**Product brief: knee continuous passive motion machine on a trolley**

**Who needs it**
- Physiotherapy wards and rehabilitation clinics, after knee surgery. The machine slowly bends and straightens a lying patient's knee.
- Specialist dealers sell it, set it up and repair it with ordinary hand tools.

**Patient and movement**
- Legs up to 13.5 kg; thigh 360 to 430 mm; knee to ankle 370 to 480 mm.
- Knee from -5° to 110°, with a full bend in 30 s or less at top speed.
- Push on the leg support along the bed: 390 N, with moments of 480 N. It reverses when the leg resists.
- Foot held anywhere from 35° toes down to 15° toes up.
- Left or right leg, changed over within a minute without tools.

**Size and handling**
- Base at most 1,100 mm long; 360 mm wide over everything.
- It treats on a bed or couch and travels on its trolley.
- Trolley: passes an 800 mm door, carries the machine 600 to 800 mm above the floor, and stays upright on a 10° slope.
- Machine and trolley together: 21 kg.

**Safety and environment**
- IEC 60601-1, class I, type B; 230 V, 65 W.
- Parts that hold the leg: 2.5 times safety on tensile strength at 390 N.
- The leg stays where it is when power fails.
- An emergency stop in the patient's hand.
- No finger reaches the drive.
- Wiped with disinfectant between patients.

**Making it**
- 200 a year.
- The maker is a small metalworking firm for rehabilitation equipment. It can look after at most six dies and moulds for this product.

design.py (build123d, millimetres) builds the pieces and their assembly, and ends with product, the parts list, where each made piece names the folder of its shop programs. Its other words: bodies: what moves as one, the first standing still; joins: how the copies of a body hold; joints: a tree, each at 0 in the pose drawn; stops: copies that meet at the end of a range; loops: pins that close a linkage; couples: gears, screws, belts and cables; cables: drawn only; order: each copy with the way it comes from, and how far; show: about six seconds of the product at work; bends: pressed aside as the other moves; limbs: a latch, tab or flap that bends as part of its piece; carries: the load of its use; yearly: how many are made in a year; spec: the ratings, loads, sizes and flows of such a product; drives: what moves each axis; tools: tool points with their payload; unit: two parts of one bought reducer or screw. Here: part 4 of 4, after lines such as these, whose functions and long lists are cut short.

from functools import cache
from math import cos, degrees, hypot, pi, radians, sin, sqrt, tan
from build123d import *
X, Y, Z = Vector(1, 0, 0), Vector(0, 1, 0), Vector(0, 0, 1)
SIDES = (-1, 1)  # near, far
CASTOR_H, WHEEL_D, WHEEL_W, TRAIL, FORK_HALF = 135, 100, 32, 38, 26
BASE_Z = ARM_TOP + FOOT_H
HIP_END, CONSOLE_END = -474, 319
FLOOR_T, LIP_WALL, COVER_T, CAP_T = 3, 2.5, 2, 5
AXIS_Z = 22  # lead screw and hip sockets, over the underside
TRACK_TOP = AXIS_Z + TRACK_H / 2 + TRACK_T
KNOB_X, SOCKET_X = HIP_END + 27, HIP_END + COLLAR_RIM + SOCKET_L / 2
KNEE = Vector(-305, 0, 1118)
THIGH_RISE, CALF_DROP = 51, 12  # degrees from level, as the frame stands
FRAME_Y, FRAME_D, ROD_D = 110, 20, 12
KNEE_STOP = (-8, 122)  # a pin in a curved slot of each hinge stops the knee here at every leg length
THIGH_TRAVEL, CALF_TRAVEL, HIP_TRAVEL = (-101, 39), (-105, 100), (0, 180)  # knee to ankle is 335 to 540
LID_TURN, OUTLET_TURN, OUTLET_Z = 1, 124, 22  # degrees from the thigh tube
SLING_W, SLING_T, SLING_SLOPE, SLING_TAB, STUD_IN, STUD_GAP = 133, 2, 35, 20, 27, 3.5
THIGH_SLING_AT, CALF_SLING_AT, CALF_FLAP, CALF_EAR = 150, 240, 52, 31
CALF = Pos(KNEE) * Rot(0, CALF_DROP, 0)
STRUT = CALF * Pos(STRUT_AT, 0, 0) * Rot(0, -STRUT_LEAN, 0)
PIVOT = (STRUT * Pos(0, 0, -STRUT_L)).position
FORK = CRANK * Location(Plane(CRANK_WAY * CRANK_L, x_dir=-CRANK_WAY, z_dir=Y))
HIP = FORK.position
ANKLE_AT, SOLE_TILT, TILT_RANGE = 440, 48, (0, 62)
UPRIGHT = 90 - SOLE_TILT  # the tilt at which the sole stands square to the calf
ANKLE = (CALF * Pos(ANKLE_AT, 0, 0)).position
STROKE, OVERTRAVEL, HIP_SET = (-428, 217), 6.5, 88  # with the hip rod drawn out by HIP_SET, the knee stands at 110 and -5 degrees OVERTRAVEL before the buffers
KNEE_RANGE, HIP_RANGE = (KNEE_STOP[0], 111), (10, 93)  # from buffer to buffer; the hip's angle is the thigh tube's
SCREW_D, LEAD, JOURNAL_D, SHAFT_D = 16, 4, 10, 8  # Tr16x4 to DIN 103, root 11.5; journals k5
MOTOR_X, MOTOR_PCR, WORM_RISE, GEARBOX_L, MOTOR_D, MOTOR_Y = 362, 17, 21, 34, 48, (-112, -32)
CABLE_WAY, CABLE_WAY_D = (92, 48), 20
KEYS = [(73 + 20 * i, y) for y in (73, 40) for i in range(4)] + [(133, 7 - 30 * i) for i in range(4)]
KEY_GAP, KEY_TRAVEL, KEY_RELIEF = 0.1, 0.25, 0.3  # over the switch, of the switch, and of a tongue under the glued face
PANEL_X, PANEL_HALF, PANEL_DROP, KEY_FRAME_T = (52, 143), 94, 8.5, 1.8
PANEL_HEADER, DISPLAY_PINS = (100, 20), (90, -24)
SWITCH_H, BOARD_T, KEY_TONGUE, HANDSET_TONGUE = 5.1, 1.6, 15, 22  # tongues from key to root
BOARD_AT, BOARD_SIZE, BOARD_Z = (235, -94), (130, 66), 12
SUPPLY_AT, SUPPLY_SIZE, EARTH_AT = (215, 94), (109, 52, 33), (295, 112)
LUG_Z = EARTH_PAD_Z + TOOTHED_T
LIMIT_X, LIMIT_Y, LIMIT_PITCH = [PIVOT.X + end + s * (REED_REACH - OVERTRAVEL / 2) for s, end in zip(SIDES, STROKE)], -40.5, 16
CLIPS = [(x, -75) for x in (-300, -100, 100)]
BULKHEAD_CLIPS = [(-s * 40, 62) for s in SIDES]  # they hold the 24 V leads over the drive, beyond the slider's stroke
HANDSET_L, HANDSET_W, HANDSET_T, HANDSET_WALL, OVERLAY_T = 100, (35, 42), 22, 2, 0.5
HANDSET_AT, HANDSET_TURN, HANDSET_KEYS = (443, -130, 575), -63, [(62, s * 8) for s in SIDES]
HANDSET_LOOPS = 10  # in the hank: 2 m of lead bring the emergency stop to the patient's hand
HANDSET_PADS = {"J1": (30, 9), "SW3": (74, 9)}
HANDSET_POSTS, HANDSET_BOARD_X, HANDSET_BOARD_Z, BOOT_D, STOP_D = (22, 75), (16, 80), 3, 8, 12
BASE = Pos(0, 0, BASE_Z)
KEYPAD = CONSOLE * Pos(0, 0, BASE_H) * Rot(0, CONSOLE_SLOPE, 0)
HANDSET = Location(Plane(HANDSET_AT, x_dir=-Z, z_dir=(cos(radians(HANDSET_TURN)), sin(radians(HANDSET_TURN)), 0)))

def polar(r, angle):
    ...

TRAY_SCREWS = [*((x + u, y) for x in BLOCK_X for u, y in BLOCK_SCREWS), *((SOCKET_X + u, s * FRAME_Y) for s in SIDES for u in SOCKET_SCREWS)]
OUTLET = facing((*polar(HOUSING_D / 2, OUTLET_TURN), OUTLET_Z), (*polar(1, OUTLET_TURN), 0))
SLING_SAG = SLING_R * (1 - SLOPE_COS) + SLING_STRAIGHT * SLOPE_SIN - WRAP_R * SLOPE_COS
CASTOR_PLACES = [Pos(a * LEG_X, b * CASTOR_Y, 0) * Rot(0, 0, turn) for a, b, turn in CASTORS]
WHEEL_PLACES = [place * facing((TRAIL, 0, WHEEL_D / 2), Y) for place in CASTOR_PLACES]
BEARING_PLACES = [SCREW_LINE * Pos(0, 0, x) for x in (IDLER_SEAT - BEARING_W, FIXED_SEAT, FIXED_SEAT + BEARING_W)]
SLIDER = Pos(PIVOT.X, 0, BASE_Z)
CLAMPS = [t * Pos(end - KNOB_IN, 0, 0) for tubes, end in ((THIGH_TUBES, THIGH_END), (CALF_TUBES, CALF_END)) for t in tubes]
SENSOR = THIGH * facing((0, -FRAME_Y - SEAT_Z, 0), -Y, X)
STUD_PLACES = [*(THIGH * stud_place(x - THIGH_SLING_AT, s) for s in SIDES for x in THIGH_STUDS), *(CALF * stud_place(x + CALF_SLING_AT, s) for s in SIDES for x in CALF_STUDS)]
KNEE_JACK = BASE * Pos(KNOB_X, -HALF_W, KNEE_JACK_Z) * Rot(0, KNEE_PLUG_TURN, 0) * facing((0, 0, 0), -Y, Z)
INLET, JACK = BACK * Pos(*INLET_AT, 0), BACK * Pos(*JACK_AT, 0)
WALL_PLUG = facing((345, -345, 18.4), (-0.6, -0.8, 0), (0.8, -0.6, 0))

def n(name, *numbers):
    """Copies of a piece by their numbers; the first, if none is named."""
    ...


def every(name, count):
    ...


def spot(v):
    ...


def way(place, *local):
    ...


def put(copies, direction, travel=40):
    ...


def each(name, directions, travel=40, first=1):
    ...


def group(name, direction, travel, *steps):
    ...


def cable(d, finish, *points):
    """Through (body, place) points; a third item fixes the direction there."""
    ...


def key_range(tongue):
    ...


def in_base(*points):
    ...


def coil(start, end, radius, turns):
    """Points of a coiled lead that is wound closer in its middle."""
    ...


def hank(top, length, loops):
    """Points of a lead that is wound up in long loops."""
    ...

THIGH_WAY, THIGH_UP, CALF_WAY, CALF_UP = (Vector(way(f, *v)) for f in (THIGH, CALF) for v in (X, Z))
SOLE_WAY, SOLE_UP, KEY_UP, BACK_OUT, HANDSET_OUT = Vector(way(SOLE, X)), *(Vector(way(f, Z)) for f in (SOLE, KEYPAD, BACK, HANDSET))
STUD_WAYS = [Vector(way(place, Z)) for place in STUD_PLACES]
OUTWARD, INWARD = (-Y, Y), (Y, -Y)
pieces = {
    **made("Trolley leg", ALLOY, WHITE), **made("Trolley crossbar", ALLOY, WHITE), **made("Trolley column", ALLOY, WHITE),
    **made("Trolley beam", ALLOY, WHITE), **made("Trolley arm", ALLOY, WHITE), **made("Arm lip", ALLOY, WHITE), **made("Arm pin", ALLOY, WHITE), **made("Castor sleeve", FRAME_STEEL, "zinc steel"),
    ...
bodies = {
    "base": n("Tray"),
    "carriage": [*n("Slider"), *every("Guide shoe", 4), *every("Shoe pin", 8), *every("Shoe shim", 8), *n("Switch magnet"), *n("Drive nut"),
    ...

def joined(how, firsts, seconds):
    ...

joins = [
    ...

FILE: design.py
    *joined("weld", every("Foot rod", 2), every("Pivot disc", 2)),
    *joined("rests", n("Rubber foot", 1, 5, 2, 6), every("Trolley arm", 2)),
    *joined("glue", every("Slot lip", 2), [*n("Near cover"), *n("Far cover")]),  # silicone
    *joined("glue", every("Knob label", 2), [*n("Near cover"), *n("Far cover")]),  # self-adhesive
    *joined("glue", every("Buffer", 2), every("Bearing block", 2)),
    *joined("glue", every("Cable clip", 3), n("Tray")),
    *joined("glue", n("Cable clip", 4, 5), n("Bulkhead")),
    *joined("glue", n("Switch magnet"), n("Slider")),
    *joined("press", [*every("Board standoff", 4), *n("Earth stud"), *every("Clinch nut", 4)], n("Tray")),  # self-clinching
    *joined("press", n("Clinch nut", 5, 6, 7, 8), n("Bulkhead")),
    *joined("press", n("Block pin", 1, 3, 2, 4), every("Bearing block", 2)),
    *joined("press", every("Block pin", 4), n("Tray")),
    *joined("press", every("Neck pin", 2), n("Slider")),
    *joined("press", every("Neck pin", 2), n("Carriage chassis")),
    *joined("press", every("Bearing inner ring", 3), n("Lead screw")),
    *joined("press", every("Shoe pin", 8), n("Slider")),
    *joined("press", every("Strut bush", 2), n("Strut yoke")),
    *joined("press", [*every("Knee bush", 4), *every("Knee stop pin", 2)], [*n("Sensor hub"), *n("Thigh hub")]),
    *joined("press", every("Hip bush", 2), n("Hip rod")),
    *joined("press", every("Hub pin", 4), [*n("Sensor hub"), *n("Thigh hub"), *every("Calf hub", 2)]),
    *joined("press", every("Hub pin", 4), [*every("Thigh tube", 2), *every("Calf tube", 2)]),
    *joined("press", [*n("Fork pin"), *n("Hip pin")], n("Hip fork")),
    *joined("press", n("Fork pin"), n("Thigh rod")),
    *joined("press", [*every("Stop pin", 2), *every("Pivot sleeve", 2)], every("Foot spacer", 2)),
    *joined("press", every("Press stud cap", 6), every("Press stud socket", 6)),  # riveted through the flap
    *joined("press", every("Press stud eyelet", 6), every("Press stud ball", 6)),  # riveted through the sling; ball and socket part by hand
    *joined("glue", [*n("Foot liner"), *n("Sole tape")], n("Foot plate")),  # self-adhesive hook tape, from which the liner pulls off for washing

    *joined("sew", [*n("Heel band"), *n("Ring tab"), *n("Ankle strap"), *n("Instep strap")], n("Foot liner")),
    *joined("sew", n("Strap hook"), n("Ankle strap")),
    *joined("glue", [*n("Key frame"), *n("Keypad tape")], n("Keypad plate")),  # the frame's glue doesn't reach its sunken tongues
    *joined("glue", [*n("Keypad film"), *n("Handset film")], [*n("Keypad tape"), *n("Handset tape")]),  # the films are plain, and the tapes stick on both sides
    *joined("glue", n("Keypad plate"), n("Console top")),  # a bead of silicone all round
    *joined("glue", n("Display"), n("Keypad board")),  # foam tape; its pins, which aren't drawn, are soldered into the board
    *joined("glue", n("Handset overlay"), n("Handset front")),  # self-adhesive; it doesn't reach the sunken tongues
    *joined("glue", n("Handset tape"), n("Handset overlay")),
    *joined("press", n("Mains connector"), n("Mains inlet")),  # plugged in and pulled out by hand
    *joined("press", n("Handset plug"), n("Handset socket")),  # plugged in and pulled out by hand
]

FLEXION, THRUST = THIGH_RISE + CALF_DROP, 390
FITTED = {"hip rod": HIP_SET, "thigh length": 0}  # both slides clamped for the leg; at other settings the board's angle window ends the stroke, with the knee's stop pins behind it
# The hip linkage also plugs in on the near side, and end for end, which lifts the hip pivot, gives the hip about 12 to 67 degrees and is the way for thighs under 355;
# only the way it stands is a joint
joints = [
    {"name": "carriage", "type": "slide", "on": "base", "moves": "carriage", "at": spot(SLIDER * Pos(0, 0, AXIS_Z)), "axis": [1, 0, 0], "range": list(STROKE), "after": FITTED},
    {"name": "screw", "type": "hinge", "on": "base", "moves": "screw", "at": spot(BEARING_PLACES[2]), "axis": [1, 0, 0]},
    {"name": "hip rod", "type": "slide", "on": "base", "moves": "hip rod", "at": spot(BASE * Pos(KNOB_X, FRAME_Y, AXIS_Z)), "axis": [-1, 0, 0], "range": list(HIP_TRAVEL),
     "comes_out": True, "holds_by": ["Clamp knob-4", "Hip rod-1"]},
    {"name": "hip", "type": "hinge", "on": "hip rod", "moves": "thigh rod", "at": spot(HIP), "axis": [0, -1, 0], "range": [a - THIGH_RISE for a in HIP_RANGE]},
    {"name": "thigh length", "type": "slide", "on": "thigh rod", "moves": "thigh", "at": spot(CLAMPS[1]), "axis": spot(THIGH_WAY), "range": list(THIGH_TRAVEL),
     "comes_out": True, "holds_by": ["Thigh knob-2", "Thigh rod-1"], "after": {"hip rod": HIP_SET}},
    {"name": "knee", "type": "hinge", "on": "thigh", "moves": "calf", "at": spot(KNEE), "axis": [0, 1, 0], "range": [a - FLEXION for a in KNEE_RANGE]},
    {"name": "calf length", "type": "slide", "on": "calf", "moves": "foot rods", "at": spot(CLAMPS[2]), "axis": spot(CALF_WAY), "range": list(CALF_TRAVEL),
     "comes_out": True, "holds_by": ["Clamp knob-1", "Foot rod-1"], "after": {"foot tilt": UPRIGHT}},
    {"name": "foot tilt", "type": "hinge", "on": "foot rods", "moves": "foot", "at": spot(ANKLE), "axis": [0, -1, 0], "range": list(TILT_RANGE),
     "holds_by": ["Friction disc-2", "Pivot disc-2"]},
    {"name": "handset", "type": "ball", "on": "base", "moves": "handset", "at": spot(HANDSET * Pos(-26, 0, 0)), "axis": [0, 0, 1], "slack": True},
    *({"name": f"castor {i}", "type": "hinge", "on": "base", "moves": f"castor {i}", "at": spot(place * Pos(0, 0, CASTOR_H - 15)), "axis": [0, 0, 1]} for i, place in enumerate(CASTOR_PLACES, 1)),
    *({"name": f"wheel {i}", "type": "hinge", "on": f"castor {i}", "moves": f"wheel {i}", "at": spot(place), "axis": way(place, Z)} for i, place in enumerate(WHEEL_PLACES, 1)),
]

trolley_steps = [
    {"put": n("Trolley crossbar")}, *each("Trolley leg", (-X, X)), put(n("Trolley column"), Z), put(n("Trolley beam"), Z), *each("Trolley arm", (-X, X)),
    *each("Arm lip", (-Y, -Y, Y, Y)), put(every("Arm pin", 2), Z), *each("Castor sleeve", (-Y, -Y, Y, Y)),
    *(put([*n("Castor stem", i), *n("Castor fork", i), *n("Castor wheel", i)], -Z, 60) for i in range(1, 5)),
    put(every("Castor washer", 4), Z), put(every("Dome nut, thread lock", 4), Z),
]
drive_steps = [
    {"put": [*n("Lead screw"), *n("Drive nut")]},
    *group("slider", Z, 60, {"put": n("Slider")}, *(step for name in ("Shoe pin", "Shoe shim") for step in (put(every(name, 4), -Y), put(n(name, 5, 6, 7, 8), Y))),
           *each("Guide shoe", (-Y, -Y, Y, Y)), put(n("Switch magnet"), -Y)),
    *each("Bearing block", (-X, X), 70), *each("Buffer", (X, -X), 10),
    *(put([*n("Bearing inner ring", i), *n("Bearing outer ring", i)], direction, 50) for i, direction in ((1, -X), (2, X), (3, X))),
    put(n("Bearing retainer"), X), put(every("Retainer screw, thread lock", 4), X), put(n("Shaft nut, thread lock"), X),
    put([*every("Coupling hub", 2), *n("Coupling spider")], X), put(n("Coupling screw, thread lock", 1), Z),
]
motor_steps = [
    {"put": n("Motor bracket")}, put(every("Motor mount", 4), -X), put(every("Mount nut", 4), X, 15),
    put([*n("Gearmotor"), *n("Gearmotor shaft")], X), put(every("Motor screw, thread lock", 3), -X),
    *group("bulkhead", -X, 40, {"put": n("Bulkhead")}, put(n("Clinch nut", 5, 6), Z, 10), put(n("Clinch nut", 7, 8), -KEY_UP, 10), put(every("Bulkhead grommet", 2), X, 10)),
    put(n("Mount nut", 5, 6, 7, 8), -X), put(n("Cable clip", 4, 5), -X),
]
top_steps = [
    {"put": n("Console top")},
    *group("keypad", KEY_UP, 30, {"put": n("Keypad plate")}, put(n("Key frame"), -KEY_UP), put(n("Keypad tape"), KEY_UP), put(n("Keypad film"), KEY_UP),
           *group("panel", -KEY_UP, 30, {"put": n("Keypad board")}, put(n("Display"), KEY_UP)), put(every("Panel screw", 6), -KEY_UP)),
    put(n("Shell screw", 3, 4, 5, 6), KEY_UP),
]
tub_steps = [
    {"put": n("Console tub")}, put(n("Mains inlet"), BACK_OUT), put(every("Inlet screw", 2), BACK_OUT), put(every("Inlet nut", 2), -BACK_OUT, 15),
    put(n("Handset socket"), BACK_OUT), put(n("Socket nut"), -BACK_OUT, 20),
]
calf_steps = [
    {"put": n("Calf bow")}, put(n("Strut yoke"), way(STRUT, -Z)), put(every("Calf tube", 2), CALF_UP), put(every("Clamp boss", 2), CALF_UP),
    *each("Strut bush", INWARD, 20), put(every("Calf hub", 2), -CALF_WAY), *each("Hub pin", OUTWARD, 30, 3),
]
hip_steps = [
    {"put": n("Thigh rod")}, put(n("Hip fork"), way(FORK, -X)), put(n("Fork pin"), Y),
    *group("tongue", X, 40, {"put": n("Hip rod")}, *each("Hip bush", OUTWARD, 10)), put(n("Hip pin"), Y, 50),
]
foot_steps = [
    {"put": n("Foot plate")},
    *(step for i, out in enumerate(OUTWARD, 1) for step in (
        *group(f"spacer {i}", out, 30, {"put": n("Foot spacer", i)}, put(n("Stop pin", i), out), put(n("Pivot sleeve", i), out)),
        put(n("Spacer screw, thread lock", 2 * i - 1, 2 * i), -out, 20), put(n("Friction disc", i), out),
        *group(f"foot rod {i}", out, 30, {"put": n("Pivot disc", i)}, put(n("Foot rod", i), -CALF_WAY)))),
    put(n("Pivot screw, thread lock"), -Y), put(n("Tilt washer"), Y), put(n("Tilt bearing"), Y), put(n("Tilt knob"), Y),
    put(n("Sole tape"), -SOLE_UP), put(n("Sole rivet"), -SOLE_UP),
    {"put": n("Foot liner"), "in_place": "opened"},  # it is soft, and is folded into the plate
    put(n("Heel band"), -SOLE_WAY), put(n("Instep strap"), SOLE_UP, 80),
    *group("ankle strap", -X, 60, {"put": n("Ankle strap")}, put(n("Strap hook"), -X)),
    *group("ring", -Y, 10, {"put": n("Ring tab")}, put(n("Strap ring"), Y, 10)),
]
frame_steps = [
    *calf_steps,
    *(step for i, (hub, out) in enumerate(zip(("Sensor hub", "Thigh hub"), OUTWARD), 1)
      for step in group(f"knee {i}", out, 30, {"put": n(hub)}, put(n("Knee bush", i), -out, 20), put(n("Knee bush", i + 2), out, 20),
                        put(n("Knee stop pin", i), -out, 20), put(n("Knee washer", i), -out, 20))),
    put(n("Sensor pin, thread lock"), -Y), put(n("Knee pin, thread lock"), Y),
    *group("thigh frame", -THIGH_WAY, 40, {"put": n("Thigh bow")}, put(every("Thigh tube", 2), THIGH_UP), put(every("Thigh boss", 2), -THIGH_UP)), *each("Hub pin", OUTWARD, 30),
    put(n("Sensor housing"), -Y), put([*n("Knee potentiometer"), *n("Potentiometer shaft")], -Y, 50), put(every("Sensor clamp", 2), -Y, 50), put(every("Sensor screw", 2), -Y, 50),
    put(n("Knee cable tie"), -Y), put(n("Sensor lid"), -Y), put([*every("Lid screw", 2), *n("Black lid screw")], -Y),
    *group("hip linkage", -THIGH_WAY, 100, *hip_steps), put(every("Thigh knob", 2), -THIGH_UP),
]
handset_steps = [
    {"put": n("Handset back")}, put([*n("Cable boot"), *n("Emergency stop button")], HANDSET_OUT), put(n("Handset cable tie"), HANDSET_OUT), put(n("Handset board"), HANDSET_OUT),
    put(n("Handset front"), HANDSET_OUT), put(n("Shell screw", 7, 8), -HANDSET_OUT), put(n("Handset overlay"), HANDSET_OUT),
    put(n("Handset tape"), HANDSET_OUT), put(n("Handset film"), HANDSET_OUT),
]
machine_steps = [
    {"put": n("Tray")}, put([*every("Board standoff", 4), *n("Earth stud")], -Z, 20), put(every("Clinch nut", 4), Z),
    *group("drive", X, 860, *drive_steps), put(every("Block pin", 4), -Z, 20), put(every("Hip socket", 2), Z), put(every("Block screw, thread lock", len(TRAY_SCREWS)), -Z, 20),
    put(every("Limit switch", 2), Z), put(every("Switch screw", 4), Z), put(every("Cable clip", 3), Z),
    put(n("Power supply"), Z), put(every("Supply screw", 4), -Z, 20), put(n("Toothed washer", 1), Z), put(n("Earth lug"), Z), put(n("Toothed washer", 2), Z), put(n("Earth nut"), Z),
    put(n("Control board"), Z), put(every("Board screw", 4), Z),
    *group("motor", X, 60, *motor_steps), put(n("End screw", 7, 8), X, 20), put(n("Coupling screw, thread lock", 2), Z),
    *group("near side", -Y, 140, {"put": n("Near cover")}, put(n("Slot lip", 1), Y, 15), put(n("Knee socket"), Y, 20), put(n("Knee socket nut"), -Y), put(n("Knob label", 1), -Y)),
    *group("far side", Y, 140, {"put": n("Far cover")}, put(n("Slot lip", 2), -Y, 15), put(n("Knob label", 2), Y)), put(n("End screw", 9, 10, 11, 12), X, 20),
    *group("hip end", -X, 30, {"put": n("Hip cap")}, put(every("Socket collar", 2), X)), put(every("End screw", 6), -X),
    *group("tub", -Z, 70, *tub_steps), put(every("Rubber foot", 6), -Z), put(every("Foot screw", 6), -Z),
    *group("top", KEY_UP, 70, *top_steps), put(every("Console screw", 2), KEY_UP), put(n("Shell screw", 1, 2), -KEY_UP),
    put(n("Carriage chassis"), Z), put(every("Neck pin", 2), Z), put(every("Neck screw, thread lock", 6), Z), put(n("Carriage hood"), -Y, 200), *each("Carriage side", OUTWARD),
    put(n("Side screw", 1, 2), -Y), put(n("Side screw", 3, 4), Y),
    *group("leg frame", -X, 300, *frame_steps), put(n("Strut axle"), -Y, 240), *each("Axle cap", OUTWARD), *each("Axle screw, thread lock", OUTWARD), *each("Bright side screw", OUTWARD),
    put([*n("Knee plug"), *n("Knee plug nut")], -Y), *each("Clamp knob", OUTWARD, 40, 3),
    {"put": [*n("Thigh sling"), *n("Calf sling")], "in_place": "wound"},  # wrapped once round each tube and buttoned
    *(put([*n("Press stud socket", i), *n("Press stud ball", i)], way(place, X), 20) for i, place in enumerate(STUD_PLACES, 1)),  # the studs are riveted on the flat sling
    *each("Press stud cap", STUD_WAYS, 10), *each("Press stud eyelet", [-w for w in STUD_WAYS], 10),
    *group("foot support", CALF_WAY, 230, *foot_steps), put(every("Clamp knob", 2), CALF_UP),
]

# Supply rails
#   mains 85-260 V, 1.5 A at most: inlet with switch and fuses -> live and neutral to the power supply; earth to the stud in the tray
#   24 V, 2.7 A, and 4 A for a peak: power supply -> control board J1, fuse, stop relay K1 -> H-bridge of four MOSFETs -> shunt with amplifier U4 -> J2 -> gearmotor (2.5 A at full thrust)
#   5 V, 0.1 A: converter U1 on the control board -> processor, comparators, amplifier, potentiometer, keypad, display
# Inputs of the control board
#   J3 knee potentiometer (coiled lead, with a screw-locked plug at the near cover), J4 keypad and display, J6 and J7 limit switches
#   Comparator U3 blocks the bridge without the processor: extension at -6 degrees or at its switch; flexion at 112 degrees or at its switch
#   Comparator U5 drops K1 without the processor, and so stops both ways, when the knee signal leaves 1.2 to 3.4 V: with the plug out, or any core broken or shorted
#   After any stop the leg is freed by slackening the knobs of the hip linkage
#   J5 handset: start and stop keys, and the emergency stop, whose contact carries the coil current of K1 and so cuts the motor
HEADERS = {"J1": (53, -15), "J2": (53, 6), "J3": (-50, 18), "J4": (-2, -27), "J5": (22, -27), "J6": (-32, 27), "J7": (-18, 27)}  # on the control board


def header(name):
    return "base", (BOARD_AT[0] + HEADERS[name][0], BOARD_AT[1] + HEADERS[name][1], BASE_Z + BOARD_Z + BOARD_T + 7), -Z


def near_way(dy, dz):
    """Through the bulkhead's near grommet, toward the control board."""
    return [(*p, -X) for p in in_base(*((CONSOLE_END + x, dy - CABLE_WAY[0], CABLE_WAY[1] + dz) for x in (10, -8)))]


def mains_core(finish, dy, *rest):
    through = [(*p, -X) for p in in_base(*((CONSOLE_END + x, CABLE_WAY[0] + dy, CABLE_WAY[1]) for x in (12, -6)))]
    return cable(2.4, finish, ("base", INLET * Pos(2 * dy + 8, 0, -24), -BACK_OUT), *through, *rest)


SUPPLY_IN, SUPPLY_OUT = (SUPPLY_AT[0] + s * (SUPPLY_SIZE[0] / 2 - 6) for s in (1, -1))
cables = [
    cable(6.5, "black rubber", ("base", INLET * Pos(55, 0, 13), Y), ("base", (438, 165, 695)), ("base", (420, 130, 610)), ("base", (422, 0, 460)), ("base", (432, -75, 330)),
          ("base", (424, -120, 185)), ("base", (436, -175, 55)), ("base", (418, -235, 3.3)), ("base", (378, -295, 5)), ("base", WALL_PLUG, way(WALL_PLUG, Z))),
    *(mains_core(finish, dy, *in_base((SUPPLY_IN + 18, SUPPLY_AT[1] + dy, 44)), (*in_base((SUPPLY_IN, SUPPLY_AT[1] + dy, FLOOR_T + 18))[0], -Z))
      for finish, dy in (("brown plastic", -4.5), ("blue plastic", 0))),
    mains_core("#9acd32 plastic", 4.5, *in_base((300, 100, 34), (303, 108, 20)), (*in_base((EARTH_AT[0] + 12, EARTH_AT[1], LUG_Z + 4))[0], -Z)),
    *(cable(2, finish, (*in_base((SUPPLY_OUT, SUPPLY_AT[1] + d, FLOOR_T + 18))[0], Z),
            *in_base((SUPPLY_OUT + 6, SUPPLY_AT[1] + d - 6, 48), (230, 74 + d, 50), (296, 66 + d, 60 + d)),
            *((*p, -Y) for p in in_base(*((CONSOLE_END - 6, y + u, z + d) for y, z in BULKHEAD_CLIPS for u in (8, -8)))),
            *in_base((296 + d, -85, 60), (289 + d, -107, 42)), header("J1"))
      for finish, d in (("red plastic", -2), ("black plastic", 2))),
    *(cable(2, finish, (*in_base((MOTOR_X + GEARBOX_L / 2 - 12, MOTOR_Y[0] + 3, AXIS_Z + WORM_RISE + d))[0], -Y), *in_base((357, -117, 45 + d), (343, -106, 45 + d)),
            *near_way(3.5, d), *in_base((293, -88, 42 + d)), header("J2"))
      for finish, d in (("red plastic", -2), ("black plastic", 2))),
    cable(4, "grey plastic", ("base", KEYPAD * Pos(*PANEL_HEADER, -PANEL_DROP - BOARD_T - 6), -KEY_UP), *in_base((413, 16, 58), (411, -10, 58), (404, -30, 70), (385, -42, 72), (350, -66, 68)),
          *near_way(-1, 4.5), *in_base((255, -112, 58), (234, -120, 40)), header("J4")),
    cable(3.5, "grey plastic", ("base", JACK * Pos(0, 0, -12), -BACK_OUT), *in_base((404, -101, 24), (392, -102, 12), (360, -102, 12), (342, -98, 30)),
          *near_way(-3.5, -3), *in_base((275, -112, 50), (258, -120, 38)), header("J5")),
    cable(2.5, "black plastic", *in_base((LIMIT_X[0], LIMIT_Y - 6.5, TRACK_TOP + 5), (LIMIT_X[0] + 8, -60, TRACK_TOP + 2), (LIMIT_X[0] + 45, -72, 13), *((x + d, y + 2.5, 9) for x, y in CLIPS for d in (-8, 8)),
                                         (150, -66, 14), (188, -60, 38), (202, -66, 36)), header("J6")),
    cable(2.5, "black plastic", *in_base((LIMIT_X[1], LIMIT_Y - 6.5, TRACK_TOP + 5), (LIMIT_X[1] - 6, -58, TRACK_TOP + 8), (221, -65, 40)), header("J7")),
    cable(3.5, "black rubber", ("thigh", SENSOR * Pos(*polar(2, OUTLET_TURN), OUTLET_Z - 3)), ("thigh", SENSOR * Pos(*polar(11, OUTLET_TURN), OUTLET_Z), way(SENSOR * OUTLET, Z)),
          ("thigh", SENSOR * OUTLET * Pos(0, 0, 4), way(SENSOR * OUTLET, Z)), *coil((-349, -152, 1110), (-431, -154, 782), 7, 31),
          ("base", KNEE_JACK * Pos(14, 0, 16), way(KNEE_JACK, -X))),
    cable(3.5, "black rubber", ("base", KNEE_JACK * Pos(0, 0, -COVER_T - 8), Y),
          *in_base((KNOB_X + 18, -105, 47), (-385, -86, 38), (-340, -79, 13), *((x + d, y - 2, 9) for x, y in CLIPS for d in (-8, 8)), (148, -77, 14), (172, -76, 38), (184, -76, 36)), header("J3")),
    cable(4.5, "#3a3230 rubber", ("base", JACK * Pos(-21, -36, 18), -Z), *hank((443, -128, 686), 88, HANDSET_LOOPS), ("base", (443, -130, 630)),
          ("handset", HANDSET * Pos(-26, 0, 0), -Z), ("handset", HANDSET * Pos(8, 0, 0), -Z), ("handset", HANDSET * Pos(16, 8, -1)), ("handset", HANDSET * Pos(*HANDSET_PADS["J1"], HANDSET_BOARD_Z - BOARD_T - 1.5))),
    *(cable(1.2, "black plastic", ("handset", HANDSET * Pos(HANDSET_L - 17, 3, s * 1.5 - 2)), ("handset", HANDSET * Pos(79, 8, s * 1.5 - 3)),
            ("handset", HANDSET * Pos(*HANDSET_PADS["SW3"], HANDSET_BOARD_Z - BOARD_T) * Pos(s * 1.8, 0, 0))) for s in SIDES),
]

product = {
    "name": "Knee continuous passive motion machine on its trolley",
    "yearly": 200,
    "pieces": pieces,
    "bodies": bodies,
    "joins": joins,
    "joints": joints,
    "loops": [{"between": ["calf", "carriage"], "at": spot(PIVOT), "axis": [0, 1, 0]}],
    "couples": [{"follows": "screw", "drive": "carriage", "ratio": -360 / LEAD, "between": ["Lead screw-1", "Drive nut-1"], "unit": True}],
    "stops": [
        {"joint": "carriage", "at": STROKE[0], "between": ["Slider-1", "Buffer-1"]},
        {"joint": "carriage", "at": STROKE[1], "between": ["Slider-1", "Buffer-2"]},
        {"joint": "knee", "at": KNEE_STOP[0] - FLEXION, "between": ["Knee stop pin-2", "Calf hub-2"]},
        {"joint": "thigh length", "at": THIGH_TRAVEL[0], "between": ["Thigh rod-1", "Thigh hub-1"]},
        {"joint": "calf length", "at": CALF_TRAVEL[0], "between": ["Foot rod-1", "Calf hub-1"]},
        *({"joint": "foot tilt", "at": end, "between": ["Stop pin-1", "Pivot disc-1"]} for end in TILT_RANGE),
    ],
    "limbs": [
        *({"name": f"key {i}", "of": "Key frame-1", "box": [[x - 6.4, y - 8.4, -4], [x + 6.4, y + KEY_TONGUE, 4]],
           "at": spot(KEYPAD * Pos(x, y + KEY_TONGUE, -(KEY_FRAME_T + KEY_RELIEF) / 2)), "axis": way(KEYPAD, X), "range": key_range(KEY_TONGUE)} for i, (x, y) in enumerate(KEYS, 1)),
        *({"name": f"{name} key", "of": "Handset front-1", "box": [[x - HANDSET_TONGUE, y - 4.9, HANDSET_BOARD_Z + 1], [x + 5.4, y + 4.9, HANDSET_T]],
           "at": spot(HANDSET * Pos(x - HANDSET_TONGUE, y, (HANDSET_T - HANDSET_WALL - KEY_RELIEF) / 2)), "axis": way(HANDSET, Y), "range": key_range(HANDSET_TONGUE)} for name, (x, y) in zip(("start", "stop"), HANDSET_KEYS)),
    ],
    "bends": [
        *(["Ankle strap-1", other] for other in ("Carriage hood-1", "Strut yoke-1")),  # its hanging end is brushed aside
        *([lip, "Slider-1"] for lip in every("Slot lip", 2)),
    ],
    # 1 N m gives 700 N at the nut, and 410 N after the shoes' friction from pitch and yaw; the board reverses at 390 N with the leg straight and at less as it bends, and 480 N take 1.2 N m for that moment
    # 375 rpm give 25 mm/s, 4.6 degrees a second at the knee
    "drives": [{"joint": "carriage", "by": ["Gearmotor-1", "Gearmotor shaft-1"], "rated": THRUST, "peak": 480, "speed": 25}],
    "tools": [{"on": "Calf sling-1", "at": spot(CALF * Pos(CALF_SLING_AT, 0, SLING_T - SLING_SAG)), "payload_kg": 13.5}],  # a whole leg, which both slings and the foot plate share
    "carries": [{"on": ["Thigh sling-1"], "newtons": 85}, {"on": ["Calf sling-1"], "newtons": 38}, {"on": ["Foot plate-1"], "newtons": 12}],
    "cables": cables,
    "order": [
        *trolley_steps, *group("machine", Z, 60, *machine_steps),
        put(n("Mains connector"), BACK_OUT), put(n("Mains plug"), Z), put(n("Handset plug"), BACK_OUT), *group("handset", -Z, 40, *handset_steps),
    ],
    "show": [
        {"move": {**FITTED, "carriage": 0, "foot tilt": UPRIGHT}, "seconds": 1},
        {"move": {**FITTED, "carriage": STROKE[1] - OVERTRAVEL}, "seconds": 1.5},
        {"move": {**FITTED, "carriage": STROKE[0] + OVERTRAVEL}, "seconds": 2.5},
        {"move": {**FITTED, "carriage": 0}, "seconds": 1.5},
    ],
    "spec": {"grams": 21000, "volts": 230, "watts": 65, "loads": [{"on": "Strut axle-1", "newtons": THRUST, "way": [s, 0, 0]} for s in SIDES]},
}
